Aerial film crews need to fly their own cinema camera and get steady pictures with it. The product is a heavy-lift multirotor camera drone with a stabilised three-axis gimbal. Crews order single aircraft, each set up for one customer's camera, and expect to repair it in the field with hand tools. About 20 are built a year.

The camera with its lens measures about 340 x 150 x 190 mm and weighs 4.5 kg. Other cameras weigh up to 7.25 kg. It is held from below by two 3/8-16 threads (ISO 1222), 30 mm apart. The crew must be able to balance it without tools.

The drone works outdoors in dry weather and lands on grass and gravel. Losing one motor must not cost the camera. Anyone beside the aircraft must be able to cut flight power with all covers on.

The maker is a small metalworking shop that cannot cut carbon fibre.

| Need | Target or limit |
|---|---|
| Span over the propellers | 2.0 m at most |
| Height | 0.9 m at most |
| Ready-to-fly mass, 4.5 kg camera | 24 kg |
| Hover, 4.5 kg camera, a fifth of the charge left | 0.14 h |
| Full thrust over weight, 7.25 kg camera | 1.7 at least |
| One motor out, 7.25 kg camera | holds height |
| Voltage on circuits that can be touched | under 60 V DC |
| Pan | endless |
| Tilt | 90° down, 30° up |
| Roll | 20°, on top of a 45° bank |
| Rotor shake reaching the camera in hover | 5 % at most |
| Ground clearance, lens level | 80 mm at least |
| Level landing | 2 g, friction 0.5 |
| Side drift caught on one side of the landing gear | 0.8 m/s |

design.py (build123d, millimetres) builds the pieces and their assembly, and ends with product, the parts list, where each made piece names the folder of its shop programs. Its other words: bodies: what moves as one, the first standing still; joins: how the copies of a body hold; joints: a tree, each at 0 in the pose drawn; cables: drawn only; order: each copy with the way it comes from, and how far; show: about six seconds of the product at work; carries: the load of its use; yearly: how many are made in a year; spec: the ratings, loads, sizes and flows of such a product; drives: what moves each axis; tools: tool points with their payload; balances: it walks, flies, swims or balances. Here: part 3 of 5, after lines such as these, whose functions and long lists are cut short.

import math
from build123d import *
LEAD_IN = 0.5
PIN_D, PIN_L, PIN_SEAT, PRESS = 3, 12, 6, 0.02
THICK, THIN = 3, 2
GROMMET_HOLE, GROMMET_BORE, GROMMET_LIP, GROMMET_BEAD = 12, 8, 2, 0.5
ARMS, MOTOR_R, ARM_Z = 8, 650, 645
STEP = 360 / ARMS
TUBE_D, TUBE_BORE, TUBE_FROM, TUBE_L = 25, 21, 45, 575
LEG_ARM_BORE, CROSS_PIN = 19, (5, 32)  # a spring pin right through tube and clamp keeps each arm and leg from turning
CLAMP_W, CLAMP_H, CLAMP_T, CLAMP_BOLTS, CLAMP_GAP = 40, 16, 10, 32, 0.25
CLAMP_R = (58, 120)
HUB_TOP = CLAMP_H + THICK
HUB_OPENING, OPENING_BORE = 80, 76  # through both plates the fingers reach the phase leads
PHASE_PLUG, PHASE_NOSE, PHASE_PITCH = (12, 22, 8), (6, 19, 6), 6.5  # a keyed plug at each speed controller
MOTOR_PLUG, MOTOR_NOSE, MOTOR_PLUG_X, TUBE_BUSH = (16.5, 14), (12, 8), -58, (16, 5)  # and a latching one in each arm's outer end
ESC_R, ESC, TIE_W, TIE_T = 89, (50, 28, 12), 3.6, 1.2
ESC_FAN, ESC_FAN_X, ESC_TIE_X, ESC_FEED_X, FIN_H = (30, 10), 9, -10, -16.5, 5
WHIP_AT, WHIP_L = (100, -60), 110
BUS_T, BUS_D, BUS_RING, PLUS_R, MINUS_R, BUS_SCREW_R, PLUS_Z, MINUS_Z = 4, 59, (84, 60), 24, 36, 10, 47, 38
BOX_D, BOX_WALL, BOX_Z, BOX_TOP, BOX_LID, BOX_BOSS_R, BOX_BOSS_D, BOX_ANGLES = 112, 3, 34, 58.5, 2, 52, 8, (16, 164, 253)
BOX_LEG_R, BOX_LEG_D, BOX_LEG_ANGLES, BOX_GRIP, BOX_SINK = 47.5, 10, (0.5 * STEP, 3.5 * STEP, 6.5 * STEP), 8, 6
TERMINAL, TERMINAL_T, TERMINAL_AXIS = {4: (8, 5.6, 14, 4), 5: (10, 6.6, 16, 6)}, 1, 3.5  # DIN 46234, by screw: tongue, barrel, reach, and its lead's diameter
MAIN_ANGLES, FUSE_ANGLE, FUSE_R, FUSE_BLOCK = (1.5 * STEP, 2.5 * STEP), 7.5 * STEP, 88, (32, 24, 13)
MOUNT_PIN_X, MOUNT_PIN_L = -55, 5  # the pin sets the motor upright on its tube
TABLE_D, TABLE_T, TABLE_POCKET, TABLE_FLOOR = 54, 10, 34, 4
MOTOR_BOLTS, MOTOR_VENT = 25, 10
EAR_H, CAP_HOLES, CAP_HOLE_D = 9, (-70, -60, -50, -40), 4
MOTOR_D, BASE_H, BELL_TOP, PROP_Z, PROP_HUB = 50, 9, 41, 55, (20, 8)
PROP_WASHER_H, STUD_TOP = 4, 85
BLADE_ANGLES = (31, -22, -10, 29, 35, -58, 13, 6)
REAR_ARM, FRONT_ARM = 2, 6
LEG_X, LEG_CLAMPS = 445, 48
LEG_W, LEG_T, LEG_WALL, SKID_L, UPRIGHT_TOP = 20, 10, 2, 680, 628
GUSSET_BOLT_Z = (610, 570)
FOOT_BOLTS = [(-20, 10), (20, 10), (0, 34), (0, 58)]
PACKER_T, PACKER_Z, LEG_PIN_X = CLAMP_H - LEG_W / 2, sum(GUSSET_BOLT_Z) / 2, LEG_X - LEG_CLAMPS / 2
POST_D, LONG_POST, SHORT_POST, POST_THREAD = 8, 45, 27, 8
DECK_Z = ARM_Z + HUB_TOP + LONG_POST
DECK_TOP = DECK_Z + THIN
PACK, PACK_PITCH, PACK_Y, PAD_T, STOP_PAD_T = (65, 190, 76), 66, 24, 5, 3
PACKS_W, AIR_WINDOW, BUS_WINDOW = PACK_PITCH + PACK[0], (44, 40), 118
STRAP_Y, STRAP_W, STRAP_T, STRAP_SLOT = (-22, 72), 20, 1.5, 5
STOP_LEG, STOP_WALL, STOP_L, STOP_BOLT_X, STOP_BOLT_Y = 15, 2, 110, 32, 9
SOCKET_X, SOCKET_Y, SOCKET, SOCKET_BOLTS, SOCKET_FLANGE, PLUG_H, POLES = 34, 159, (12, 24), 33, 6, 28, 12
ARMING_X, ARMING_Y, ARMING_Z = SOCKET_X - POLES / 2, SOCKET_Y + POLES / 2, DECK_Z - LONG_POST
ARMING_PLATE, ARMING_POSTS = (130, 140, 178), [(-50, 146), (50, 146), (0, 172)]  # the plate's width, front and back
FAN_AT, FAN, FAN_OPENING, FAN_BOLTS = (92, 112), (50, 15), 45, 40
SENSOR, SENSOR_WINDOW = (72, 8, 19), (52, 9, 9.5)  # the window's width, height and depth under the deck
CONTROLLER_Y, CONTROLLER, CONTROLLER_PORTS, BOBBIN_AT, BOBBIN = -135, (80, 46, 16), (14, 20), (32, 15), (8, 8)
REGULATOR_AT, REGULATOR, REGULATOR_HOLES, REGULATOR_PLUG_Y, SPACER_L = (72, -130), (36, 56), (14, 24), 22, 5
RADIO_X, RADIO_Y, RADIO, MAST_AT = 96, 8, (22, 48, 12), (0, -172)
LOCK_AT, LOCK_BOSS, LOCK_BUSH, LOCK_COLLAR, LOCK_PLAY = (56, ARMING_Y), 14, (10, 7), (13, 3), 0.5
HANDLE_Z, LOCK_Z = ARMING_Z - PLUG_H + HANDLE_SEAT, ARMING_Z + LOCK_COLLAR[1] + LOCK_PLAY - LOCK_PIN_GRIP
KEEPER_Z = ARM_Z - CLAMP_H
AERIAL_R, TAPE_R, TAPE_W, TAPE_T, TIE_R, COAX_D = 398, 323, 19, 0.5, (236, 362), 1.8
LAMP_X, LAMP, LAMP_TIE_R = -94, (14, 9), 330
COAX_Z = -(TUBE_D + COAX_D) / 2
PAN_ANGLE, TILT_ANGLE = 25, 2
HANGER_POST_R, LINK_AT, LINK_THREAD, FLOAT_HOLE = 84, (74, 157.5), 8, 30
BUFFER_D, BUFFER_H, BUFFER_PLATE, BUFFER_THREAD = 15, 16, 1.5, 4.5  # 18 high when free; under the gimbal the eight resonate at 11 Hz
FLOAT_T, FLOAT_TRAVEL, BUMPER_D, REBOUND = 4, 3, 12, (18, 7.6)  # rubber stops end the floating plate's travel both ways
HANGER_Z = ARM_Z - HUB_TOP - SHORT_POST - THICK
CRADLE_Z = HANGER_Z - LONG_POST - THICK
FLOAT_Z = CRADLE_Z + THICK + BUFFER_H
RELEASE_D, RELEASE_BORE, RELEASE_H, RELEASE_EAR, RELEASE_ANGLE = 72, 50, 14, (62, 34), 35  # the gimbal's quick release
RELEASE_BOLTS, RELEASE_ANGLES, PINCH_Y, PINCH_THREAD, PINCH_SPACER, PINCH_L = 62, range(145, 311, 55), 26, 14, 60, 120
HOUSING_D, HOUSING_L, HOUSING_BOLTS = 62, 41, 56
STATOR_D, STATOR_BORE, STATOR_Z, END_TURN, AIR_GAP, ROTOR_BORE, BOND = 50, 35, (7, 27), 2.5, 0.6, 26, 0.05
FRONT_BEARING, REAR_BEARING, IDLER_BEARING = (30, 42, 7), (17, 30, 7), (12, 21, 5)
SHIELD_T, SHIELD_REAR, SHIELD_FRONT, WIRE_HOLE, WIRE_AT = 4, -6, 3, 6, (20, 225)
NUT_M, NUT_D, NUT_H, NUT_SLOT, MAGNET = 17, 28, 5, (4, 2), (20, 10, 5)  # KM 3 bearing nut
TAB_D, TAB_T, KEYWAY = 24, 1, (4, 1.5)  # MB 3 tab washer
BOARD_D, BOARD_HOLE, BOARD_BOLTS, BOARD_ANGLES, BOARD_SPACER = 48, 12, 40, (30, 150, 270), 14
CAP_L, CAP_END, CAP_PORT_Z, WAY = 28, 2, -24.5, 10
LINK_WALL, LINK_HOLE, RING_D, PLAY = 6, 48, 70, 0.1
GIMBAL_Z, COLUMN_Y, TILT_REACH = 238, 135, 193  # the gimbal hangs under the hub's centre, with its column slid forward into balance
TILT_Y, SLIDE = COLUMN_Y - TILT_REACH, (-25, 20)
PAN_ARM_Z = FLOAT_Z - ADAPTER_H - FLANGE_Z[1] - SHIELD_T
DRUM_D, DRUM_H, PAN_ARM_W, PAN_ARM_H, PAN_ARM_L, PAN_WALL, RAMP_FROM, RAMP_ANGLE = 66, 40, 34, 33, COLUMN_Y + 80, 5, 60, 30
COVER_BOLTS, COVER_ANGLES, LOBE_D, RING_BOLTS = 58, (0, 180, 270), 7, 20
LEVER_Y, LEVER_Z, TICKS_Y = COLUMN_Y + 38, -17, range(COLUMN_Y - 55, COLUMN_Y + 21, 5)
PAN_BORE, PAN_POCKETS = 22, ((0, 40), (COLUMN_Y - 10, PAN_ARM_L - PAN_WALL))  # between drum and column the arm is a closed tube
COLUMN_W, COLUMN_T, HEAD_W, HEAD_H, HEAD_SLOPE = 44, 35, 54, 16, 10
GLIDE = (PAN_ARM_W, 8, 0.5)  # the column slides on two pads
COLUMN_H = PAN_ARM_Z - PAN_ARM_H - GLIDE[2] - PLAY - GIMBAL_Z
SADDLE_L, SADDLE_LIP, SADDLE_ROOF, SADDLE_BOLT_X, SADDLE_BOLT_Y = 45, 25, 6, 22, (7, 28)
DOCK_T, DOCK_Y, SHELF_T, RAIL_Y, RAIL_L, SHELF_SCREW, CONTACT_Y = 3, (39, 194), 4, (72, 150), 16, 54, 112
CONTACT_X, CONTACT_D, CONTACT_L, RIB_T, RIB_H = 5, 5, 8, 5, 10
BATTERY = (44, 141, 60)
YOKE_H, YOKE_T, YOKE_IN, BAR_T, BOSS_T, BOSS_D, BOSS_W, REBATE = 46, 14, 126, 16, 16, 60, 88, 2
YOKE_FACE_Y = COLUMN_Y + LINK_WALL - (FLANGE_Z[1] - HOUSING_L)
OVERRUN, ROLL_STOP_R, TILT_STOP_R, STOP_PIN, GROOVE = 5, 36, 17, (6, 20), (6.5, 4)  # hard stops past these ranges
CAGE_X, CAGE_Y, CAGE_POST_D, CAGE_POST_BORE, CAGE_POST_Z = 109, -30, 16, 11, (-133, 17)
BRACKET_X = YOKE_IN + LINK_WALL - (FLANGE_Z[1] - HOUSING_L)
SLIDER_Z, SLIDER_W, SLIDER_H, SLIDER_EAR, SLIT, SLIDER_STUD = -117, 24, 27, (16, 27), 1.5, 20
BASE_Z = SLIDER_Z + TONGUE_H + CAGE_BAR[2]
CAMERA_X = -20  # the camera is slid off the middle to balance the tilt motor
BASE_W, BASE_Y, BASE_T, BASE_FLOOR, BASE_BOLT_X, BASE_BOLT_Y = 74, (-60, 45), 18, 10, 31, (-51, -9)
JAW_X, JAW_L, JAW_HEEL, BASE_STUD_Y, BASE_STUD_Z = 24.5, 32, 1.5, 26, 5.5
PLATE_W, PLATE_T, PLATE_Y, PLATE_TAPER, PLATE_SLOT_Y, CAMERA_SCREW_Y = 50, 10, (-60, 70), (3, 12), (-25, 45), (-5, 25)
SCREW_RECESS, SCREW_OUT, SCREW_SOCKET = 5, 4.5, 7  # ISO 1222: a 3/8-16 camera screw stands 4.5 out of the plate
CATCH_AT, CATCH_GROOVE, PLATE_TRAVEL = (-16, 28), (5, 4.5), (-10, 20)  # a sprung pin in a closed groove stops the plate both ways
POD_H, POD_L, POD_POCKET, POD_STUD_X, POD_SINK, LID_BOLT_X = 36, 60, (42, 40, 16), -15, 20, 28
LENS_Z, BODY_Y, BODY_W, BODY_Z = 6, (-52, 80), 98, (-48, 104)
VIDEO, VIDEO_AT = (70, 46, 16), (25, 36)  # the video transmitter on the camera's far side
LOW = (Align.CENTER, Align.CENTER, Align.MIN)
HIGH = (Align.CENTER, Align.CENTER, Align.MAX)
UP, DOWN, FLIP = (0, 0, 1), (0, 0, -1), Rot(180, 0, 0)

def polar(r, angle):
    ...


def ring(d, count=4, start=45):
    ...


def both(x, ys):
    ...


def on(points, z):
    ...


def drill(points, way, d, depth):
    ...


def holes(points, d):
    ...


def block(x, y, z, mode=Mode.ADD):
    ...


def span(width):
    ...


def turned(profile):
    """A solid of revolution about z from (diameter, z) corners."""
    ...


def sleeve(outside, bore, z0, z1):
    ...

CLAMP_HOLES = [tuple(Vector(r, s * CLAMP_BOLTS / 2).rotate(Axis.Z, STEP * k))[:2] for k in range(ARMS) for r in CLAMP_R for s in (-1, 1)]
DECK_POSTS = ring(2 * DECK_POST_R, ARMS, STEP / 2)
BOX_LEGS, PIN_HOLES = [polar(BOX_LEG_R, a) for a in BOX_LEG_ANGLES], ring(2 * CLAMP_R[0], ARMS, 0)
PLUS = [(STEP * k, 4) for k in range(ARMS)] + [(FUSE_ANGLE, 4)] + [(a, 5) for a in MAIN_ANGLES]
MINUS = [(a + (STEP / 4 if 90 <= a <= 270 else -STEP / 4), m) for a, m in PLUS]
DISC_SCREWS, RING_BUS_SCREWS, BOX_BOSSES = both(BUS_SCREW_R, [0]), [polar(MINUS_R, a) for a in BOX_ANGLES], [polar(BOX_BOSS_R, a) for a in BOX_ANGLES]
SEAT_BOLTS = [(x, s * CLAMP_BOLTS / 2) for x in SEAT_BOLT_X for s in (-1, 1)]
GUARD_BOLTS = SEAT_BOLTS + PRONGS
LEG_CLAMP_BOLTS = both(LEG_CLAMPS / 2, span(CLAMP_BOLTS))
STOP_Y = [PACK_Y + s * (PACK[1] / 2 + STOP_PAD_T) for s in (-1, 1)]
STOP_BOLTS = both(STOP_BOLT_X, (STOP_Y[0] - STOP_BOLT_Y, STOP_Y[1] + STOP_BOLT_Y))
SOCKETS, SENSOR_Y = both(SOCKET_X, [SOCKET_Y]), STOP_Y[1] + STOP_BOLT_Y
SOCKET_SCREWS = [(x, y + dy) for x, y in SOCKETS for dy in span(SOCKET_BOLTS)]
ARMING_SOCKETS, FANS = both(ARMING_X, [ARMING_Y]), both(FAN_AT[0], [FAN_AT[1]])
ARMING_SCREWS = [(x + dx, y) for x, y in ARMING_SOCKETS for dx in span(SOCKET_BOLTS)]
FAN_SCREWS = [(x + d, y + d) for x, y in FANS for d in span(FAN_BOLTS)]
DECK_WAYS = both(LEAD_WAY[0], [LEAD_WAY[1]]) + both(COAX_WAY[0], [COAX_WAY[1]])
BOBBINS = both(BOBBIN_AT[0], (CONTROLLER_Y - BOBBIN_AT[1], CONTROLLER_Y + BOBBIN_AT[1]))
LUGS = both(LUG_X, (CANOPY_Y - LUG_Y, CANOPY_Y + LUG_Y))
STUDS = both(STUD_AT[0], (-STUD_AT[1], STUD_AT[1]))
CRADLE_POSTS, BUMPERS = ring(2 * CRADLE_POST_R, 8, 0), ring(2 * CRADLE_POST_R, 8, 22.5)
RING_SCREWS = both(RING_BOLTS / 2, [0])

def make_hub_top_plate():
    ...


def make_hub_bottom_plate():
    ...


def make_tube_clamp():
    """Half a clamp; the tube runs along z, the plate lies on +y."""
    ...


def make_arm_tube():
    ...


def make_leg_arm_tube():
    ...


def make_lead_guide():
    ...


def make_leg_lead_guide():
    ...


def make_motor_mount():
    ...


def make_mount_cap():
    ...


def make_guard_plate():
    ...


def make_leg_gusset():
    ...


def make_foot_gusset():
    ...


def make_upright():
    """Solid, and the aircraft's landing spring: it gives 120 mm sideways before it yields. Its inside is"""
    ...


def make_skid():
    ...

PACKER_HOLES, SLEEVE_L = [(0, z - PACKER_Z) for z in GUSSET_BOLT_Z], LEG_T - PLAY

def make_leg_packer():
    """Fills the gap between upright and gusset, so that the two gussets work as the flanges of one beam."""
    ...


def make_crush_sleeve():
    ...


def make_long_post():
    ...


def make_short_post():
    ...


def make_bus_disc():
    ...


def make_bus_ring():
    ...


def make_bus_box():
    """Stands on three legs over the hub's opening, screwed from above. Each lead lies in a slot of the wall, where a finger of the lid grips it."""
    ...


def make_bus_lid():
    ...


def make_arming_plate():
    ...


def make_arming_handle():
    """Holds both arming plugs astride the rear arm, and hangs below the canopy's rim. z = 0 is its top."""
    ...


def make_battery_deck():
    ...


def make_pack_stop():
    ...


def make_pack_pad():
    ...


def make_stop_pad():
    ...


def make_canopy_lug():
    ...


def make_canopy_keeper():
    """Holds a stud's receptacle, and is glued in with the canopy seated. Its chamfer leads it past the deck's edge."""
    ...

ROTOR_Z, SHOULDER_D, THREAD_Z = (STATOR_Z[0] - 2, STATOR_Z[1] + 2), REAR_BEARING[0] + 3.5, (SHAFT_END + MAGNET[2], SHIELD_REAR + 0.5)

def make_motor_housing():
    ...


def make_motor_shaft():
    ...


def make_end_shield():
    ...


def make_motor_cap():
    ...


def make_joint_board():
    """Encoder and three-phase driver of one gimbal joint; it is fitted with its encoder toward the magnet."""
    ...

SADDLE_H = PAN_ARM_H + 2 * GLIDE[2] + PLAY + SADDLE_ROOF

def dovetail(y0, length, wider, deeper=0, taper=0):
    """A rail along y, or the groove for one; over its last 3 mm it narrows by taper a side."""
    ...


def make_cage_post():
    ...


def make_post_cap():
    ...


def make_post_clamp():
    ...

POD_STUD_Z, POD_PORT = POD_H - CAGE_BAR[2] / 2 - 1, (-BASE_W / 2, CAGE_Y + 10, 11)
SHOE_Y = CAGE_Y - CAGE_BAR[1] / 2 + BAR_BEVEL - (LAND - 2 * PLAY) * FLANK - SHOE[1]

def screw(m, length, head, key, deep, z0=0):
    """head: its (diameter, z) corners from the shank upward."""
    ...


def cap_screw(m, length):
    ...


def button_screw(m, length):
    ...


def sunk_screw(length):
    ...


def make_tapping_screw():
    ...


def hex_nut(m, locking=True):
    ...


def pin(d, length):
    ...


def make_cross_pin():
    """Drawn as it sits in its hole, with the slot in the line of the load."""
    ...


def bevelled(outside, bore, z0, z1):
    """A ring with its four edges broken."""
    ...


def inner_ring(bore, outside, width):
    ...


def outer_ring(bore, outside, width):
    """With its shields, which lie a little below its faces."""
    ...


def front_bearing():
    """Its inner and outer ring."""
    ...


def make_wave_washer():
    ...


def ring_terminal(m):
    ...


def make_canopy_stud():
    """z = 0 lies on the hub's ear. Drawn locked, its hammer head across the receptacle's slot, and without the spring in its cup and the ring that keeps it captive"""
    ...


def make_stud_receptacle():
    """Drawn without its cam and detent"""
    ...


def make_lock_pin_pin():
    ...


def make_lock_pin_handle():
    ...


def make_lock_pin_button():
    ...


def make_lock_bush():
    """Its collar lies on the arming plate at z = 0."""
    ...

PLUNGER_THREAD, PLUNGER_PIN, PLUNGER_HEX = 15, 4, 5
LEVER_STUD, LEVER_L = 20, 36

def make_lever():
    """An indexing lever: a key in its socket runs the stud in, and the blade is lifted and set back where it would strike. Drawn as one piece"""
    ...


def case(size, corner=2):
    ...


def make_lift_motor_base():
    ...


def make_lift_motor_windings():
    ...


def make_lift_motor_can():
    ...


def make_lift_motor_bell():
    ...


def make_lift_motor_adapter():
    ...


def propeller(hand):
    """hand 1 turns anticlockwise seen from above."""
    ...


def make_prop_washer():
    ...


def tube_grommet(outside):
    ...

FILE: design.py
def motor_nose(tight=0):
    """A flat keys it."""
    d, length = MOTOR_NOSE
    with BuildPart() as nose:
        Cylinder(d / 2 + tight, length, align=HIGH)
        block(span(d), (d / 2 - 1.5, d), (-length, 0), Mode.SUBTRACT)
    return nose.part


def make_motor_socket():
    nose = motor_nose()
    with BuildPart() as socket:
        Cylinder(MOTOR_PLUG[0] / 2, MOTOR_PLUG[1], align=HIGH)
        add(nose, mode=Mode.SUBTRACT)
    return socket.part


def make_motor_plug():
    """Drawn a little tight in its socket, for the grip of its contacts and its latch"""
    nose = motor_nose(PRESS)
    with BuildPart() as plug:
        Cylinder(MOTOR_PLUG[0] / 2, MOTOR_PLUG[1], align=LOW)
        add(nose)
    return plug.part


def phase_nose(tight=0):
    """Two cut corners key it."""
    with BuildPart() as nose:
        block((0, PHASE_NOSE[0]), span(PHASE_NOSE[1] + 2 * tight), span(PHASE_NOSE[2]))
        chamfer(nose.edges().filter_by(Axis.X).group_by(Axis.Z)[-1], 1.5)
    return nose.part


def make_phase_plug():
    """Drawn a little tight in its socket, for the grip of its sprung contacts"""
    nose = phase_nose(PRESS)
    with BuildPart() as plug:
        block((-PHASE_PLUG[0], 0), span(PHASE_PLUG[1]), span(PHASE_PLUG[2]))
        add(nose)
    return plug.part


def grommet(panel, hole, bore):
    """Pushed in from above until its bead springs out under the panel, which reaches down from z = 0."""
    lip = GROMMET_LIP
    return turned([(bore, -panel - lip), (hole - 1, -panel - lip), (hole + 2 * GROMMET_BEAD, -panel), (hole, -panel), (hole, 0),
                   (hole + 2 * lip, 0), (hole + 2 * lip, lip / 2), (hole + lip, lip), (bore + 1, lip), (bore, lip - LEAD_IN)])


def axial_fan(side, thick, bolts=0):
    """Frame, hub and blades as one piece"""
    with BuildPart() as fan:
        with BuildSketch():
            RectangleRounded(side, side, side / 12)
            Circle(0.47 * side, mode=Mode.SUBTRACT)
            Circle(side / 4)
            with PolarLocations(0.36 * side, 7):
                Rectangle(0.25 * side, 1)
            if bolts:
                holes(both(bolts / 2, span(bolts)), 4.3)
        extrude(amount=thick)
    return fan.part


def make_speed_controller():
    """Its own fan blows down through the fins."""
    fan, socket = axial_fan(*ESC_FAN), phase_nose()
    with BuildPart() as esc:
        Box(*ESC, align=LOW)
        with Locations((-ESC[0] / 2, 0, ESC[2] / 2)):
            add(socket, mode=Mode.SUBTRACT)
        with Locations((ESC_FAN_X, 0, ESC[2])), GridLocations(0, (ESC[1] - 1) / 7, 1, 8):
            Box(ESC_FAN[0], 1, FIN_H, align=LOW)
        with Locations((ESC_FAN_X, 0, ESC[2] + FIN_H)):
            add(fan)
    return esc.part


def make_fuse_block():
    shell = case(FUSE_BLOCK)
    with BuildPart() as fuses:
        add(shell)
        with Locations((6, 0, FUSE_BLOCK[2])):
            Box(16, 20, 8, align=LOW)  # the cover of its two blade fuses
    return fuses.part


def make_status_lamp():
    d, height = LAMP
    return turned([(0, 0), (d, 0), (d, height - 3), (d - 4, height - 0.5), (0, height)])


LINK_NOSE, LINK_TAIL, LINK_NUT, LINK_PLUG, LINK_REACH = 8, 7, 2.5, (10, 16, 18), 5


def make_link_socket():
    """Its flange lies on the hanger plate at z = 0."""
    return turned([(0, -THICK - LINK_NOSE), (LINK_THREAD - 1, -THICK - LINK_NOSE), (LINK_THREAD, LEAD_IN - THICK - LINK_NOSE), (LINK_THREAD, 0), (11, 0), (11, 2), (7, 2), (7, LINK_TAIL), (0, LINK_TAIL)])


def make_link_nut():
    with BuildPart() as nut:
        with BuildSketch():
            RegularPolygon(5, 6, major_radius=False)
            Circle(LINK_THREAD / 2, mode=Mode.SUBTRACT)
        extrude(amount=LINK_NUT)
    return nut.part


def make_link_plug():
    """Moulded elbow and coupling ring as one piece"""
    d, height, arm = LINK_PLUG
    with BuildPart() as plug:
        Cylinder(d / 2, height, align=HIGH)
        with Locations(Plane((0, 0, d / 2 - height), z_dir=(-1, 0, 0))):
            Cylinder(d / 2 - 1.5, arm, align=LOW)
        drill([(0, 0, 0)], DOWN, LINK_THREAD, LINK_REACH)
    return plug.part


def make_glide_pad():
    with BuildPart() as pad:
        Box(*GLIDE, align=LOW)
    return pad.part


def make_end_plug():
    """A rubber cup whose skirt is squeezed in the bore."""
    skirt = PAN_BORE + 0.5
    return turned([(0, 2), (PAN_BORE + 3, 2), (PAN_BORE + 4.5, 1), (PAN_BORE + 4.5, 0), (skirt, 0), (skirt, -PAN_WALL), (PAN_BORE - 1.5, -PAN_WALL - 2), (PAN_BORE - 4, -PAN_WALL - 2), (PAN_BORE - 4, 0), (0, 0)])


def band(width, height, z0, thick, breadth, head=False):
    """A closed strap in the x-z plane round a rectangle."""
    with BuildPart() as strap:
        with BuildSketch(Plane.XZ):
            with Locations((0, z0 + height / 2)):
                RectangleRounded(width + 2 * thick, height + 2 * thick, thick)
                Rectangle(width, height, mode=Mode.SUBTRACT)
        extrude(amount=breadth / 2, both=True)
        with Locations((width / 4, 0, z0 + height + thick)):
            Box(*((6, 6, 4) if head else (30, breadth + 4, 2)), align=LOW)  # ratchet head or buckle
    return strap.part


AERIAL = (6, 16, 68)

def arm_tie(holds=None, width=TIE_W, thick=TIE_T, head=True):
    """Round an arm that runs along x."""
    with BuildPart() as tie:
        with BuildSketch(Plane.YZ):
            for grow, mode in ((thick, Mode.ADD), (0, Mode.SUBTRACT)):
                Circle(TUBE_D / 2 + grow, mode=mode)
                if holds == "lead":
                    with Locations((0, COAX_Z / 2)):
                        SlotCenterToCenter(-COAX_Z, COAX_D + 2 * grow, rotation=90, mode=mode)
                if holds == "aerial":
                    with Locations((-(TUBE_D / 2 + AERIAL[0] + grow) / 2, 0)):
                        Rectangle(TUBE_D / 2 + AERIAL[0] + grow, TUBE_D + 2 * grow, mode=mode)
        extrude(amount=width / 2, both=True)
        if head:
            with Locations((0, TUBE_D / 2 + 2.5, 0)):
                Box(6, 4, 6)
    return tie.part


def make_arm_aerial():
    with BuildPart() as aerial:
        with BuildSketch(Plane.XZ.offset(TUBE_D / 2)):
            half = [(1.5, 20 - AERIAL[2]), (2.5, -28), (AERIAL[1] / 2, -16), (AERIAL[1] / 2, 16), (4, 20)]
            Polygon(*half, *[(-x, z) for x, z in half[::-1]], align=None)
        extrude(amount=AERIAL[0])
        with Locations(*[(0, -TUBE_D / 2, z) for z in span(TUBE_D + 1.6)]):  # eyes for the tie
            Box(TIE_W + 0.4, 2 * AERIAL[0], 1.6, mode=Mode.SUBTRACT)
    return aerial.part


def make_whip_aerial():
    return turned([(0, 9), (6.35, 9), (6.35, 0), (9, 0), (9, -14), (3.5, -20), (3.5, 26 - WHIP_L), (5.5, 22 - WHIP_L), (5.5, 2 - WHIP_L), (3, -WHIP_L), (0, -WHIP_L)])


def make_aerial_nut():
    with BuildPart() as nut:
        with BuildSketch():
            RegularPolygon(4, 6, major_radius=False)
            Circle(6.35 / 2, mode=Mode.SUBTRACT)
        extrude(amount=2)
    return nut.part


def make_flight_pack():
    with BuildPart() as pack:
        Box(*PACK, align=LOW)
        chamfer(pack.edges().filter_by(Axis.Z), 3)
    return pack.part


def make_pack_socket():
    """Its flange lies under the deck at z = 0."""
    with BuildPart() as socket:
        block(span(SOCKET[0]), span(SOCKET_BOLTS + 8), (-SOCKET_FLANGE, 0))
        block(span(SOCKET[0]), span(SOCKET[1]), (0, 16))
        drill([(0, y, 0) for y in span(SOCKET_BOLTS)], DOWN, 3, SOCKET_FLANGE)
        block(span(SOCKET[0] - 2), span(SOCKET[1] - 2), (4, 16), Mode.SUBTRACT)
        with BuildSketch(Plane.XY.offset(4)):  # two cut corners key the plug
            with Locations(*both(SOCKET[0] / 2 - 1, [SOCKET[1] / 2 - 1])):
                Rectangle(2.8, 2.8, rotation=45)
            Rectangle(*SOCKET, mode=Mode.INTERSECT)
        extrude(amount=12)
    return socket.part


def make_pack_plug():
    """Drawn a little tight in its socket, for the grip of its sprung contacts"""
    with BuildPart() as plug:
        block(span(SOCKET[0] - 2 + 2 * PRESS), span(SOCKET[1] - 2), (4, 16))
        chamfer(plug.edges().filter_by(Axis.Z).group_by(Axis.Y)[-1], 2)
        block(span(SOCKET[0]), span(SOCKET[1]), (16, 28))
    return plug.part


def make_current_sensor():
    with BuildPart() as sensor:
        Box(*SENSOR, align=HIGH)
        block(span(SENSOR_WINDOW[0]), span(SENSOR[1]), [z - SENSOR_WINDOW[2] for z in span(SENSOR_WINDOW[1])], Mode.SUBTRACT)  # both plus leads pass here
        drill(on(both(STOP_BOLT_X, [0]), 0), DOWN, 3, 8)
    return sensor.part


def make_flight_controller():
    shell = case(CONTROLLER, 4)
    with BuildPart() as unit:
        add(shell)
        drill(on(both(BOBBIN_AT[0], (-BOBBIN_AT[1], BOBBIN_AT[1])), 0), UP, 3, 6)
        with Locations((0, 0, CONTROLLER[2])), GridLocations(*CONTROLLER_PORTS, 5, 2):
            Box(10, 4, 4, align=HIGH, mode=Mode.SUBTRACT)  # keyed sockets
    return unit.part


def make_bobbin():
    return turned([(0, -7), (3, -7), (3, 0), (BOBBIN[0], 0), (BOBBIN[0], BOBBIN[1]), (3, BOBBIN[1]), (3, BOBBIN[1] + 5), (0, BOBBIN[1] + 5)])


def make_satellite_unit():
    return turned([(0, -6), (4, -6), (4, 0), (34, 0), (34, 9), (26, 13), (0, 13)])


BUFFER_BOSS = (6.2, BUFFER_THREAD + 1)


def make_buffer_plate():
    d, height = BUFFER_BOSS
    return turned([(4, 0), (BUFFER_D - 0.6, 0), (BUFFER_D - 0.6, BUFFER_PLATE), (d, BUFFER_PLATE), (d, height), (0, height), (0, BUFFER_THREAD), (4, BUFFER_THREAD)])


def make_buffer_rubber():
    """Drawn as the gimbal's weight squeezes it."""
    with BuildPart() as rubber:
        with Locations((0, 0, BUFFER_H / 2)):
            Cylinder(BUFFER_D / 2, BUFFER_H - 2 * BUFFER_PLATE)
        drill([(0, 0, 0), (0, 0, BUFFER_H - BUFFER_BOSS[1])], UP, *BUFFER_BOSS)
    return rubber.part


BUMPER_H, REBOUND_L = BUFFER_H - FLOAT_TRAVEL, LONG_POST - BUFFER_H - FLOAT_T - FLOAT_TRAVEL


def make_bumper():
    return turned([(0, 0), (BUMPER_D, 0), (0.84 * BUMPER_D, -BUMPER_H), (0, -BUMPER_H)])


SLOT_R, SLOT = (STATOR_BORE / 2, 23), 2.4


def make_gimbal_stator():
    with BuildPart() as stack:
        add(bevelled(STATOR_D, STATOR_BORE, *STATOR_Z))
        with Locations((0, 0, STATOR_Z[0])), PolarLocations(sum(SLOT_R) / 2 - 0.5, 18):
            Box(SLOT_R[1] - SLOT_R[0] + 1, SLOT, STATOR_Z[1] - STATOR_Z[0], align=LOW, mode=Mode.SUBTRACT)
    return stack.part


def make_gimbal_windings():
    with BuildPart() as windings:
        with Locations((0, 0, STATOR_Z[0])), PolarLocations(SLOT_R[1] - 2, 18):
            Box(3.6, SLOT, STATOR_Z[1] - STATOR_Z[0], align=LOW)
        for z, way in zip(STATOR_Z, (-1, 1)):
            add(turned([(37, z), (46, z), (46, z + way * (END_TURN - LEAD_IN)), (45, z + way * END_TURN), (37, z + way * END_TURN)]))
    return windings.part


def make_gimbal_rotor():
    with BuildPart() as rotor:
        add(bevelled(STATOR_BORE - 2 * AIR_GAP, ROTOR_BORE, *ROTOR_Z))
        with Locations((0, 0, sum(ROTOR_Z) / 2)), PolarLocations(STATOR_BORE / 2 - AIR_GAP, 20):
            Box(4, 0.5, ROTOR_Z[1] - ROTOR_Z[0], mode=Mode.SUBTRACT)
    return rotor.part


def make_shaft_nut():
    with BuildPart() as nut:
        add(turned([(NUT_M, 0), (NUT_D, 0), (NUT_D, NUT_H - 1.2), (TAB_D, NUT_H), (NUT_M, NUT_H)]))
        with PolarLocations(NUT_D / 2, 4):
            Box(2 * NUT_SLOT[1], NUT_SLOT[0], NUT_H, align=LOW, mode=Mode.SUBTRACT)
    return nut.part


def make_tab_washer():
    """z = 0 lies on the bearing. The inner tab lies in the shaft's keyway, and one outer tab is bent into the nut."""
    tab = span(KEYWAY[0] - 0.2)
    with BuildPart() as washer:
        add(turned([(NUT_M + 0.2, 0), (TAB_D, 0), (TAB_D + 8, -1.8), (TAB_D + 8, -1.8 - TAB_T), (TAB_D, -TAB_T), (NUT_M + 0.2, -TAB_T)]))
        with PolarLocations(TAB_D / 2 + 3.5, 11, 180 / 11):
            Box(6, 4, 8, mode=Mode.SUBTRACT)
        block((TAB_D / 2 + 1.1, TAB_D), span(8), (-4, 0), Mode.SUBTRACT)
        block((TAB_D / 2 + PLAY, TAB_D / 2 + 1.1), tab, (-4, -0.6))
        block((NUT_M / 2 - KEYWAY[1] + 0.2, NUT_M / 2 + 1), tab, (-TAB_T, 0))
    return washer.part


SLIP_L, SLIP_FLANGE, SLIP_STUB, SLIP_STUB_D = 20, 5, 12, 5
COUPLING_BORE = 4.76  # the stub's cone enters a 3/16 x 5/16 inch sleeve, which rests against a shoulder in the pan shaft


def make_slip_ring_body():
    with BuildPart() as body:
        add(turned([(0, 0), (RING_BOLTS + 7, 0), (RING_BOLTS + 7, SLIP_FLANGE), (12.5, SLIP_FLANGE), (12.5, SLIP_L), (SLIP_STUB_D + PLAY, SLIP_L), (SLIP_STUB_D + PLAY, 8), (0, 8)]))
        drill(on(RING_SCREWS, 0), UP, 3.2, SLIP_FLANGE)
    return body.part


def make_slip_ring_rotor():
    return turned([(0, 8.2), (SLIP_STUB_D, 8.2), (SLIP_STUB_D, SLIP_L + SLIP_STUB - 2), (SLIP_STUB_D - 1.5, SLIP_L + SLIP_STUB), (0, SLIP_L + SLIP_STUB)])


def make_gimbal_battery():
    y0 = DOCK_Y[0] + SHELF_T
    grooves = [dovetail(y - 1, RAIL_L + 1.5, 0.3, 0.3) for y in RAIL_Y]
    with BuildPart() as battery:
        block(span(BATTERY[0] - 3), (y0, y0 + BATTERY[1]), (1.5 - BATTERY[2], 0))
        for y in (y0, y0 + BATTERY[1] - 16):  # end caps
            block(span(BATTERY[0]), (y, y + 16), (-BATTERY[2], 0))
        chamfer(battery.edges().filter_by(Axis.Y).group_by(Axis.Z)[0], 2)
        add(grooves, mode=Mode.SUBTRACT)
        with BuildSketch(Plane.XZ.offset(-y0 - BATTERY[1])):  # finger recess in the top
            with Locations((0, -BATTERY[2] / 2)):
                SlotOverall(36, 22, rotation=90)
        extrude(amount=2, mode=Mode.SUBTRACT)
        for y in RAIL_Y:
            block(span(24), (y - RAIL_L - 2, y - 1), (-4.3, 0), Mode.SUBTRACT)
        with Locations((0, y0 + 70, -24)), GridLocations(BATTERY[0] - 3, 8, 2, 9):
            Box(1.6, 3, 16, mode=Mode.SUBTRACT)  # grip ribs
        drill([(0, y0, -SHELF_SCREW)], (0, 1, 0), 4, 6)
        with Locations(Plane((0, y0 + BATTERY[1] - 30, 1.5 - BATTERY[2]), z_dir=DOWN)):
            Cylinder(5, 1, align=LOW)  # power button
    return battery.part


def along_lens(profile):
    return Plane((0, 0, LENS_Z), z_dir=(0, -1, 0)) * turned(profile)


MOUNT_THREAD, BARREL_THREAD, BUTTON_STEM = 64, 54, (8, 5)
BUTTONS = [Plane((-BODY_W / 2, -38, 50), z_dir=(-1, 0, 0)), Plane((26, BODY_Y[0], 66), z_dir=(0, -1, 0))]
FITTINGS = [Plane((-43, 108, 28), z_dir=(-1, 0, 0)), Plane((-BODY_W / 2, -42, -15), z_dir=(-1, 0, 0))]
RISER_W, RISER_STEM = 80, (3, 3)
RISER_SCREWS = [Plane((-RISER_W / 2, -30, z), z_dir=(-1, 0, 0)) for z in (-53, -65)]
VIDEO_PLACE, VIDEO_STUD = Plane((BODY_W / 2, *VIDEO_AT), (0, 1, 0), (1, 0, 0)), 6.35
RISER_Z = BASE_Z + BASE_FLOOR + PLATE_T


def make_camera_body():
    side, top = -BODY_W / 2, BODY_Z[1] + 16
    with BuildPart() as module:
        with BuildSketch(Plane.YZ):  # rear battery module
            Polygon((BODY_Y[1], -40), (128, -40), (128, 50), (BODY_Y[1], 88), align=None)
        extrude(amount=43, both=True)
        chamfer(module.edges().filter_by(Axis.X).group_by(Axis.Y)[-1], 4)
    with BuildPart() as body:
        block(span(BODY_W), BODY_Y, BODY_Z)
        fillet(body.edges().filter_by(Axis.Y), 8)
        chamfer(body.faces().sort_by(Axis.Y)[0].edges(), 4)
        add(module.part)
        with Locations(*[(-14, BODY_Y[0], z) for z in range(58, 87, 7)]):
            Box(44, 6, 3, mode=Mode.SUBTRACT)  # air intake
        block((side - 6, side), (-28, 78), (-40, 40))  # side plate with its grid of holes
        drill([(side - 6, -20 + 13 * i, -32 + 13 * j) for i in range(8) for j in range(6)], (1, 0, 0), 6, 5)
        block((side - 17, side), (-26, 68), (42, 82))  # media bay
        chamfer(body.faces().sort_by(Axis.X)[0].edges(), 2)
        with Locations(*[(side - 17, 21, z) for z in range(48, 78, 7)]):
            Box(2, 84, 2, mode=Mode.SUBTRACT)
        with BuildSketch(Plane.XY.offset(BODY_Z[1])):  # top plate and monitor socket
            RectangleRounded(BODY_W + 2, 126, 6)
        extrude(amount=top - BODY_Z[1])
        block((-side - 5, 82), (-58, -32), (90, top - 2))
        drill([(x, y, top) for x in (-26, 0, 26) for y in range(-44, 45, 22)], DOWN, 7, 8)
        for s in (-1, 1):
            drill([(s * (1 - side), y, top - 7) for y in (-20, 2, 24, 46)], (-s, 0, 0), 10, 6)
        with BuildSketch(Plane.XY.offset(RISER_Z)):  # riser
            RectangleRounded(RISER_W, 112, 2)
        extrude(amount=BODY_Z[0] - RISER_Z)
        drill([(x, -56, BODY_Z[0] - 11) for x in span(60)], (0, 1, 0), 15, 112)  # 15 mm rods at 60 centres
        drill(on([(0, y) for y in CAMERA_SCREW_Y], RISER_Z), UP, 9.5, SCREW_SOCKET)  # 3/8-16
        drill([VIDEO_PLACE.origin], (-1, 0, 0), VIDEO_STUD, SCREW_SOCKET)  # 1/4-20
        block((-11, -1), (BODY_Y[0] - 7, BODY_Y[0] + 4), (89, BODY_Z[1] - 2))  # the top plate's latch
        drill([(0, BODY_Y[0], LENS_Z)], (0, 1, 0), MOUNT_THREAD, 8)
        for place in BUTTONS + FITTINGS:
            drill([place.origin], -place.z_dir, *BUTTON_STEM)
        drill([place.origin for place in RISER_SCREWS], (1, 0, 0), *RISER_STEM)
    return body.part


def make_camera_button():
    return turned([(0, -BUTTON_STEM[1]), (BUTTON_STEM[0], -BUTTON_STEM[1]), (BUTTON_STEM[0], 0), (20, 0), (20, 4), (17, 5), (0, 5)])


def make_camera_fitting():
    """The bright ring of a socket or catch."""
    return turned([(0, -BUTTON_STEM[1]), (BUTTON_STEM[0], -BUTTON_STEM[1]), (BUTTON_STEM[0], 0), (12, 0), (12, 3), (11, 3.5), (7, 3.5), (7, 1), (0, 1)])


def make_riser_screw():
    return screw(*RISER_STEM, [(8, 0), (8, 2), (7, 2.5)], 2.5, 1.5)


def make_video_transmitter():
    shell = case(VIDEO, 4)
    with BuildPart() as unit:
        add(shell)
        Cylinder(VIDEO_STUD / 2, SCREW_OUT, align=HIGH)
        with Locations(Plane((-VIDEO[0] / 4, -VIDEO[1] / 2, VIDEO[2] / 2), z_dir=(0, -1, 0))):
            Cylinder(4.5, 55, align=LOW)  # its aerial points to the ground
    return unit.part


def make_lens_mount():
    with BuildPart() as mount:
        add(along_lens([(BARREL_THREAD, 46), (MOUNT_THREAD, 46), (MOUNT_THREAD, -BODY_Y[0]), (78, -BODY_Y[0]), (78, 64), (86, 64), (86, 82), (BARREL_THREAD, 82)]))
        with Locations(Plane((0, -73, LENS_Z), z_dir=(0, -1, 0))), PolarLocations(43, 12):
            Box(3, 5, 18, mode=Mode.SUBTRACT)
    return mount.part


def make_lens_barrel():
    with BuildPart() as barrel:
        add(along_lens([(0, 70), (BARREL_THREAD, 70), (BARREL_THREAD, 82), (74, 82), (74, 90), (80, 90), (80, 104), (75, 104), (75, 112), (82, 112), (82, 122), (76, 122), (76, 130), (84, 130),
                        (84, 146), (80, 146), (80, 152), (102, 162), (102, 200), (106, 200), (106, 208), (96, 208), (94, 200), (84, 198), (82, 192), (70, 190), (70, 184), (0, 184)]))
        with Locations(Plane((0, -138, LENS_Z), z_dir=(0, -1, 0))), PolarLocations(42, 36):
            Box(2.4, 2.4, 16, mode=Mode.SUBTRACT)  # focus gear
    return barrel.part


def make_lens_glass():
    with BuildPart() as glass:
        with BuildSketch(Plane.XY.offset(LENS_Z)):
            with BuildLine():
                Polyline((0, -195), (0, -184), (35, -184), (35, -188))
                RadiusArc((35, -188), (0, -195), 91)
            make_face()
        revolve(axis=Axis((0, 0, LENS_Z), (0, 1, 0)))
    return glass.part


CAMERA_SCREW_L = PLATE_T - SCREW_RECESS + SCREW_OUT


def make_camera_screw():
    return screw(9.5, CAMERA_SCREW_L, [(18, 0), (18, 4), (17, 4.5)], 4.8, 3)


# ================================================================ Places
def at(points, z, turn=Location()):
    return [Pos(x, y, z) * turn for x, y in points]


def within(frames, places):
    return [f * p for f in frames for p in places]


def facing(origin, z_dir, x_dir=None):
    return (Plane(origin, x_dir, z_dir) if x_dir else Plane(origin, z_dir=z_dir)).location


hub = Pos(0, 0, ARM_Z)
arms = [hub * Rot(0, 0, STEP * k) for k in range(ARMS)]
leg_arms, plain_arms = arms[::4], [a for k, a in enumerate(arms) if k % 4]
tips = [a * Pos(MOTOR_R, 0, 0) for a in arms]
rotors = [Pos(*polar(MOTOR_R, STEP * k), ARM_Z) * Rot(0, 0, BLADE_ANGLES[k]) for k in range(ARMS)]
legs = [Rot(0, 0, a) * Pos(LEG_X, 0, 0) for a in (0, 180)]
hub_clamps = within(arms, [facing((r, 0, 0), (1, 0, 0), (0, s, 0)) for s in (-1, 1) for r in CLAMP_R])  # two lower halves, then two upper ones
leg_clamps = within(legs, [facing((x, 0, ARM_Z), (1, 0, 0), (0, 0, -s)) for s in (1, -1) for x in span(LEG_CLAMPS)])  # two on +y, then two on -y
escs = [a * Pos(ESC_R, 0, HUB_TOP) for a in arms]
motor_plugs = within(tips, [facing((MOTOR_PLUG_X, 0, 0), (1, 0, 0), (0, 1, 0))])
root_pins, leg_pins = within(arms, [Pos(CLAMP_R[0], 0, 0)]), within(leg_arms, [Pos(LEG_PIN_X, 0, 0) * Rot(90, 0, 0)])
terminals = [(hub * Location((*polar(r, a), z + BUS_T), a), m) for r, z, pole in ((MINUS_R, MINUS_Z, MINUS), (PLUS_R, PLUS_Z, PLUS)) for a, m in pole]
fuse_block = hub * Rot(0, 0, FUSE_ANGLE) * Pos(FUSE_R, 0, HUB_TOP)
arming = at(ARMING_SOCKETS, ARMING_Z, Rot(0, 0, 90) * FLIP)
lock = facing((*LOCK_AT, LOCK_Z), DOWN, (0, 1, 0))
stops = [Pos(0, y, DECK_TOP) * Rot(0, 0, a) for y, a in zip(STOP_Y, (180, 0))]
lugs = [Pos(x, y, DECK_TOP) * Rot(0, 0, 90 if y > 0 else -90) for x, y in LUGS]
keepers = [Pos(x, y, KEEPER_Z) * Rot(0, 0, 0 if x > 0 else 180) for x, y in STUDS]
link = Rot(0, 0, LINK_AT[1]) * Pos(LINK_AT[0], 0, HANGER_Z)
link_plug = link * Pos(0, 0, LINK_REACH - LINK_NOSE)
release = Rot(0, 0, RELEASE_ANGLE)
pinch = release * facing((RELEASE_EAR[0] / 2, PINCH_Y, FLOAT_Z - RELEASE_H / 2), (1, 0, 0))
gimbal = Rot(0, 0, PAN_ANGLE)
pan_arm = gimbal * Pos(0, 0, PAN_ARM_Z)
saddle = gimbal * Pos(0, COLUMN_Y, GIMBAL_Z + COLUMN_H)
column = gimbal * Pos(0, COLUMN_Y, GIMBAL_Z) * Rot(90, 0, 0)
dock = column * Pos(0, 0, -COLUMN_T - DOCK_T)
yoke_bar = gimbal * Pos(0, YOKE_FACE_Y, GIMBAL_Z) * Rot(90, 0, 0)
yoke = gimbal * Pos(0, TILT_Y, GIMBAL_Z)
cage = yoke * Rot(-TILT_ANGLE, 0, 0)
SIDEWAYS = facing((0, 0, 0), (1, 0, 0), (0, 1, 0))
motor_arm, idler_arm = yoke * Pos(YOKE_IN, 0, 0) * SIDEWAYS, yoke * Pos(-YOKE_IN, 0, 0) * SIDEWAYS
drive_bracket, idler_bracket = cage * Pos(BRACKET_X, 0, 0) * SIDEWAYS, cage * Pos(-BRACKET_X, 0, 0) * SIDEWAYS
TILT_MOTOR = Pos(YOKE_IN + LINK_WALL + HOUSING_L, 0, 0) * Rot(0, -90, 0)
housings = [pan_arm * Pos(0, 0, SHIELD_T), column * Pos(0, 0, -LINK_WALL - HOUSING_L), yoke * TILT_MOTOR]
shafts = [release * Pos(0, 0, PAN_ARM_Z + SHIELD_T), housings[1], cage * TILT_MOTOR]
cage_posts = [cage * Pos(s * CAGE_X, CAGE_Y, 0) * Rot(0, 0, 90 + 90 * s) for s in (-1, 1)]
camera = cage * Pos(CAMERA_X, 0, 0)
pod = camera * Pos(0, 0, BASE_Z - POD_H)
cover = pan_arm * Pos(0, 0, -DRUM_H - THIN)
levers = [pan_arm * facing((-HEAD_W / 2, LEVER_Y, LEVER_Z), (-1, 0, 0), (0, -1, 0)),
          *within(cage_posts, [facing((-SLIDER_EAR[0] / 2, SLIDER_STUD, SLIDER_Z + SLIDER_H / 2), (-1, 0, 0), (0, -1, 0))]),
          pod * facing((POD_STUD_X, SHOE_Y - LEVER_STUD, POD_STUD_Z), (0, -1, 0), (1, 0, -0.3)),
          camera * facing((BASE_W / 2, BASE_STUD_Y, BASE_Z + BASE_STUD_Z), (1, 0, 0), (0, 1, -0.3))]
battery_screw, plate_catch = dock * facing((0, DOCK_Y[0], -SHELF_SCREW), (0, -1, 0)), camera * Pos(*CATCH_AT, BASE_Z + BASE_FLOOR - LEAD_IN - PLUNGER_THREAD) * FLIP
glides = [saddle * Pos(0, GLIDE[1] / 2 - SADDLE_LIP, SADDLE_H - SADDLE_ROOF - GLIDE[2]), saddle * Pos(0, COLUMN_T - GLIDE[1] / 2, 0)]
BAY_UNIT, IMU = (30, 70, 22), (30, 28, 8)

if __name__ == "__main__":
    clamp, tube, leg_tube, arm_grommet, leg_grommet, cross_pin = make_tube_clamp(), make_arm_tube(), make_leg_arm_tube(), tube_grommet(TUBE_BORE), tube_grommet(LEG_ARM_BORE), make_cross_pin()
    motor_mount, mount_cap, guard = make_motor_mount(), make_mount_cap(), make_guard_plate()
    base, windings, can, bell, adapter = make_lift_motor_base(), make_lift_motor_windings(), make_lift_motor_can(), make_lift_motor_bell(), make_lift_motor_adapter()
    left_prop, right_prop, prop_washer, prop_nut = propeller(1), propeller(-1), make_prop_washer(), hex_nut(6)
    gusset, foot_gusset, upright, skid, packer, crush = make_leg_gusset(), make_foot_gusset(), make_upright(), make_skid(), make_leg_packer(), make_crush_sleeve()
    guide, leg_guide, phase_plug, motor_socket, motor_plug = make_lead_guide(), make_leg_lead_guide(), make_phase_plug(), make_motor_socket(), make_motor_plug()
    long_post, short_post, pack_stop = make_long_post(), make_short_post(), make_pack_stop()
    lug, keeper, receptacle, canopy_stud = make_canopy_lug(), make_canopy_keeper(), make_stud_receptacle(), make_canopy_stud()
    esc, esc_tie, tie = make_speed_controller(), band(ESC[1], ESC[2] + THICK, -THICK, TIE_T, TIE_W, True), arm_tie()
    pack, socket, plug, bobbin = make_flight_pack(), make_pack_socket(), make_pack_plug(), make_bobbin()
    strap = band(PACKS_W, THIN + PAD_T + PACK[2], 0, STRAP_T, STRAP_W)
    buffer_plate, buffer_rubber, lever, glide = make_buffer_plate(), make_buffer_rubber(), make_lever(), make_glide_pad()
    bumper, rebound_stop, riser_screw = make_bumper(), sleeve(*REBOUND, -REBOUND_L, 0), make_riser_screw()
    housing, shaft, shield, motor_cap, joint_board = make_motor_housing(), make_motor_shaft(), make_end_shield(), make_motor_cap(), make_joint_board()
    stator, coils, rotor, shaft_nut, magnet = make_gimbal_stator(), make_gimbal_windings(), make_gimbal_rotor(), make_shaft_nut(), bevelled(*MAGNET[:2], 0, MAGNET[2])
    front_in, front_out, rear_in, rear_out = *front_bearing(), inner_ring(*REAR_BEARING), outer_ring(*REAR_BEARING)
    cage_post, post_cap, post_clamp, camera_screw, button = make_cage_post(), make_post_cap(), make_post_clamp(), make_camera_screw(), make_camera_button()
    m3 = {n: cap_screw(3, n) for n in (8, 12, 16, 40, 45)}
    m4 = {n: cap_screw(4, n) for n in (16, 20, 25, 30, 45)}
    b3 = {n: button_screw(3, n) for n in (6, 8, 10, 12, 16)}
    b4 = {n: button_screw(4, n) for n in (6, 8, 12, 20, 25, 45)}
    nut3, nut4, plain_nut, board_screw, dock_screw = hex_nut(3), hex_nut(4), hex_nut(3, False), cap_screw(2.5, 20), sunk_screw(8)
    dowel, short_pin, stop_pin = pin(PIN_D, PIN_L), pin(PIN_D, MOUNT_PIN_L), pin(*STOP_PIN)
    small_terminal, large_terminal, b5, tapping_screw, fan = ring_terminal(4), ring_terminal(5), button_screw(5, 6), make_tapping_screw(), axial_fan(*FAN, FAN_BOLTS)
    wave_washer, tab_washer, fitting = make_wave_washer(), make_tab_washer(), make_camera_fitting()
    spacer, board_spacer = sleeve(6, 3.2, 0, SPACER_L), sleeve(5, 2.7, 0, BOARD_SPACER)
    hub_grommet, deck_grommet = grommet(THICK, HUB_OPENING, OPENING_BORE), grommet(THIN, GROMMET_HOLE, GROMMET_BORE)
    stop_pad, contact = make_stop_pad(), turned([(0, 0), (3, 0), (3, 0.5), (CONTACT_D, 0.5), (CONTACT_D, CONTACT_L), (0, CONTACT_L)])
    wire_bush, arm_bush, port_bush = bevelled(WIRE_HOLE, 4, 0, SHIELD_FRONT - SHIELD_REAR), bevelled(WIRE_HOLE, 4, 0, YOKE_T - REBATE), bevelled(WAY, 8, 0, 5)
    GUSSET_OUT = CLAMP_H + THIN
    TUBE_BUSHES = [facing((x, 0, 0), (-1, 0, 0)) for x in (MOTOR_R + MOTOR_PLUG_X - TUBE_BUSH[1], TUBE_FROM + TUBE_L)]  # one round the motor's socket, one in the mouth

    assembly = Compound(children=[
        Pos(0, 0, ARM_Z - HUB_TOP) * make_hub_bottom_plate(),  # Hub bottom plate-1
        Pos(0, 0, ARM_Z + CLAMP_H) * make_hub_top_plate(),  # Hub top plate-1
        *[p * hub_grommet for p in (Pos(0, 0, ARM_Z - CLAMP_H), Pos(0, 0, ARM_Z + HUB_TOP))],  # Hub grommet
        *[p * clamp for p in hub_clamps + leg_clamps],  # Tube clamp
        *[p * m3[45] for p in at(CLAMP_HOLES, ARM_Z - HUB_TOP, FLIP)],  # Hub bolt

        *[p * nut3 for p in at(CLAMP_HOLES, ARM_Z + HUB_TOP)],  # Hub nut
        *[p * tube for p in plain_arms],  # Arm tube
        *[p * leg_tube for p in leg_arms],  # Leg arm tube
        *[p * cross_pin for p in root_pins + leg_pins],  # Cross pin
        *[p * guide for k, p in enumerate(root_pins) if k % 4],  # Lead guide
        *[p * leg_guide for p in root_pins[::4] + leg_pins],  # Leg lead guide
        *[p * motor_socket for p in motor_plugs],  # Motor socket
        *[p * motor_plug for p in motor_plugs],  # Motor plug
        *[p * Pos(MOUNT_PIN_X, 0, 0.2 - CLAMP_H) * short_pin for p in tips],  # Tube pin
        *[p * arm_grommet for p in within(plain_arms, TUBE_BUSHES)],  # Tube grommet
        *[p * leg_grommet for p in within(leg_arms, TUBE_BUSHES)],  # Leg tube grommet
        *[p * motor_mount for k, p in enumerate(tips) if k != REAR_ARM],  # Motor mount
        tips[REAR_ARM] * motor_mount,  # Orange motor mount-1
        *[p * mount_cap for p in tips],  # Mount cap
        *[p * m3[16] for p in within(tips, at(SEAT_BOLTS, EAR_H))],  # Cap screw, thread lock
        *[p * Pos(0, 0, -CLAMP_H - THIN) * guard for p in tips],  # Guard plate
        *[p * b3[6] for p in within(tips, at(GUARD_BOLTS, -CLAMP_H - THIN, FLIP))],  # Guard screw, thread lock
        *[p * base for p in tips],  # Lift motor base
        *[p * windings for p in tips],  # Lift motor stator
        *[p * m3[8] for p in within(tips, at(ring(MOTOR_BOLTS), -TABLE_FLOOR, FLIP))],  # Motor screw, thread lock
        *[p * can for p in rotors],  # Lift motor rotor
        *[p * bell for p in rotors],  # Lift motor bell
        *[p * adapter for p in rotors],  # Lift motor adapter
        *[p * Pos(0, 0, PROP_Z) * left_prop for p in rotors[::2]],  # Propeller CCW
        *[p * Pos(0, 0, PROP_Z) * right_prop for p in rotors[1::2]],  # Propeller CW
        *[p * Pos(0, 0, PROP_Z + PROP_HUB[1]) * prop_washer for p in rotors],  # Cone washer
        *[p * Pos(0, 0, PROP_Z + PROP_HUB[1] + PROP_WASHER_H) * prop_nut for p in rotors],  # Rotor nut
        *[p * gusset for p in within(legs, [Pos(0, y, ARM_Z) * Rot(90, 0, 0) for y in (GUSSET_OUT, -CLAMP_H)])],  # Leg gusset
        *[p * m3[40] for p in within(legs, [facing((x, -GUSSET_OUT, ARM_Z + z), (0, -1, 0)) for x, z in LEG_CLAMP_BOLTS])],  # Leg clamp bolt
        *[p * plain_nut for p in within(legs, [facing((x, GUSSET_OUT, ARM_Z + z), (0, 1, 0)) for x, z in LEG_CLAMP_BOLTS])],  # Leg clamp nut, thread lock
        *[p * upright for p in legs],  # Upright
        *[p * packer for p in within(legs, [Pos(0, y, PACKER_Z) * Rot(90, 0, 0) for y in (CLAMP_H, -LEG_W / 2)])],  # Leg packer
        *[p * b4[45] for p in within(legs, [facing((0, -GUSSET_OUT, z), (0, -1, 0)) for z in GUSSET_BOLT_Z])],  # Upright bolt
        *[p * nut4 for p in within(legs, [facing((0, GUSSET_OUT, z), (0, 1, 0)) for z in GUSSET_BOLT_Z])],  # Upright nut
        *[p * Pos(0, 0, LEG_W / 2) * skid for p in legs],  # Skid
        *[p * foot_gusset for p in within(legs, [Pos(x, 0, 0) * SIDEWAYS for x in (LEG_T / 2, -LEG_T / 2 - THIN)])],  # Foot gusset
        *[p * crush for p in within(legs, [facing((-SLEEVE_L / 2, y, z), (1, 0, 0)) for y, z in FOOT_BOLTS[:2]])],  # Crush sleeve
        *[p * b4[20] for p in within(legs, [facing((LEG_T / 2 + THIN, y, z), (1, 0, 0)) for y, z in FOOT_BOLTS])],  # Foot bolt
        *[p * nut4 for p in within(legs, [facing((-LEG_T / 2 - THIN, y, z), (-1, 0, 0)) for y, z in FOOT_BOLTS])],  # Foot nut
        *[p * esc for p in escs],  # Speed controller
        *[p * Pos(ESC_TIE_X, 0, 0) * Rot(0, 0, 90) * esc_tie for p in escs],  # Controller tie
        *[p * Pos(-ESC[0] / 2, 0, ESC[2] / 2) * phase_plug for p in escs],  # Phase plug
        hub * make_bus_box(),  # Bus box-1
        *[hub * p * m3[12] for p in at(BOX_LEGS, HUB_TOP + BOX_GRIP)],  # Box screw, thread lock
        hub * Pos(0, 0, PLUS_Z) * make_bus_disc(),  # Bus disc-1
        hub * Pos(0, 0, MINUS_Z) * make_bus_ring(),  # Bus ring-1
        *[p * small_terminal for p, m in terminals if m == 4],  # Ring terminal
        *[p * large_terminal for p, m in terminals if m == 5],  # Main ring terminal
        *[p * Pos(0, 0, TERMINAL_T) * b4[6] for p, m in terminals if m == 4],  # Terminal screw, thread lock
        *[p * Pos(0, 0, TERMINAL_T) * b5 for p, m in terminals if m == 5],  # Main terminal screw, thread lock
        hub * make_bus_lid(),  # Bus lid-1
        *[hub * p * tapping_screw for p in at(DISC_SCREWS, PLUS_Z + BUS_T) + at(RING_BUS_SCREWS, MINUS_Z + BUS_T) + at(BOX_BOSSES, BOX_TOP + BOX_LID)],  # Bus screw
        fuse_block * make_fuse_block(),  # Fuse block-1
        *[p * long_post for p in at(DECK_POSTS, ARM_Z + HUB_TOP) + at(CRADLE_POSTS, CRADLE_Z + THICK) + at([MAST_AT], DECK_TOP) + at(ARMING_POSTS, ARMING_Z)],  # Long post
        *[p * b4[8] for p in at(DECK_POSTS, ARM_Z + CLAMP_H, FLIP) + at(DECK_POSTS, DECK_TOP) + at([MAST_AT], DECK_Z, FLIP)],  # Deck screw, thread lock
        *[p * b4[8] for p in at(ARMING_POSTS, DECK_TOP) + at(ARMING_POSTS, ARMING_Z - THICK, FLIP)],  # Arming screw, thread lock
        Pos(0, 0, DECK_Z) * make_battery_deck(),  # Battery deck-1
        Pos(0, 0, DECK_TOP) * make_pack_pad(),  # Pack pad-1
        *[p * pack_stop for p in stops],  # Pack stop
        *[p * Pos(0, 0, STOP_LEG / 2) * Rot(90, 0, 0) * stop_pad for p in stops],  # Stop pad
        *[p * deck_grommet for p in at(DECK_WAYS, DECK_TOP)],  # Deck grommet
        *[p * b3[10] for p in at(STOP_BOLTS, DECK_TOP + STOP_WALL)],  # Stop screw, thread lock
        *[Pos(x, PACK_Y, DECK_TOP + PAD_T) * pack for x in span(PACK_PITCH)],  # Flight battery
        *[Pos(0, y, DECK_Z) * strap for y in STRAP_Y],  # Pack strap
        *[p * socket for p in at(SOCKETS, DECK_Z)],  # Pack socket
        *[p * plug for p in at(SOCKETS, DECK_Z)],  # Pack plug
        Pos(0, 0, ARMING_Z - THICK) * make_arming_plate(),  # Arming plate-1
        *[p * socket for p in arming],  # Arming socket
        *[p * plug for p in arming],  # Arming plug
        Pos(0, ARMING_Y, HANDLE_Z) * make_arming_handle(),  # Arming handle-1
        Pos(*LOCK_AT, ARMING_Z) * make_lock_bush(),  # Lock bush-1
        lock * make_lock_pin_pin(),  # Lock pin-1
        lock * make_lock_pin_handle(),  # Lock pin handle-1
        lock * make_lock_pin_button(),  # Lock pin button-1
        *[p * fan for p in at(FANS, DECK_TOP)],  # Fan
        *[p * b4[25] for p in at(FAN_SCREWS, DECK_TOP + FAN[1])],  # Fan screw
        *[p * nut4 for p in at(FAN_SCREWS, DECK_Z, FLIP)],  # Fan nut
        Pos(0, SENSOR_Y, DECK_Z) * make_current_sensor(),  # Current sensor-1
        *[p * b3[8] for p in at(SOCKET_SCREWS, DECK_TOP) + at(ARMING_SCREWS, ARMING_Z - THICK, FLIP)],  # Socket screw, thread lock
        *[p * bobbin for p in at(BOBBINS, DECK_TOP)],  # Rubber bobbin
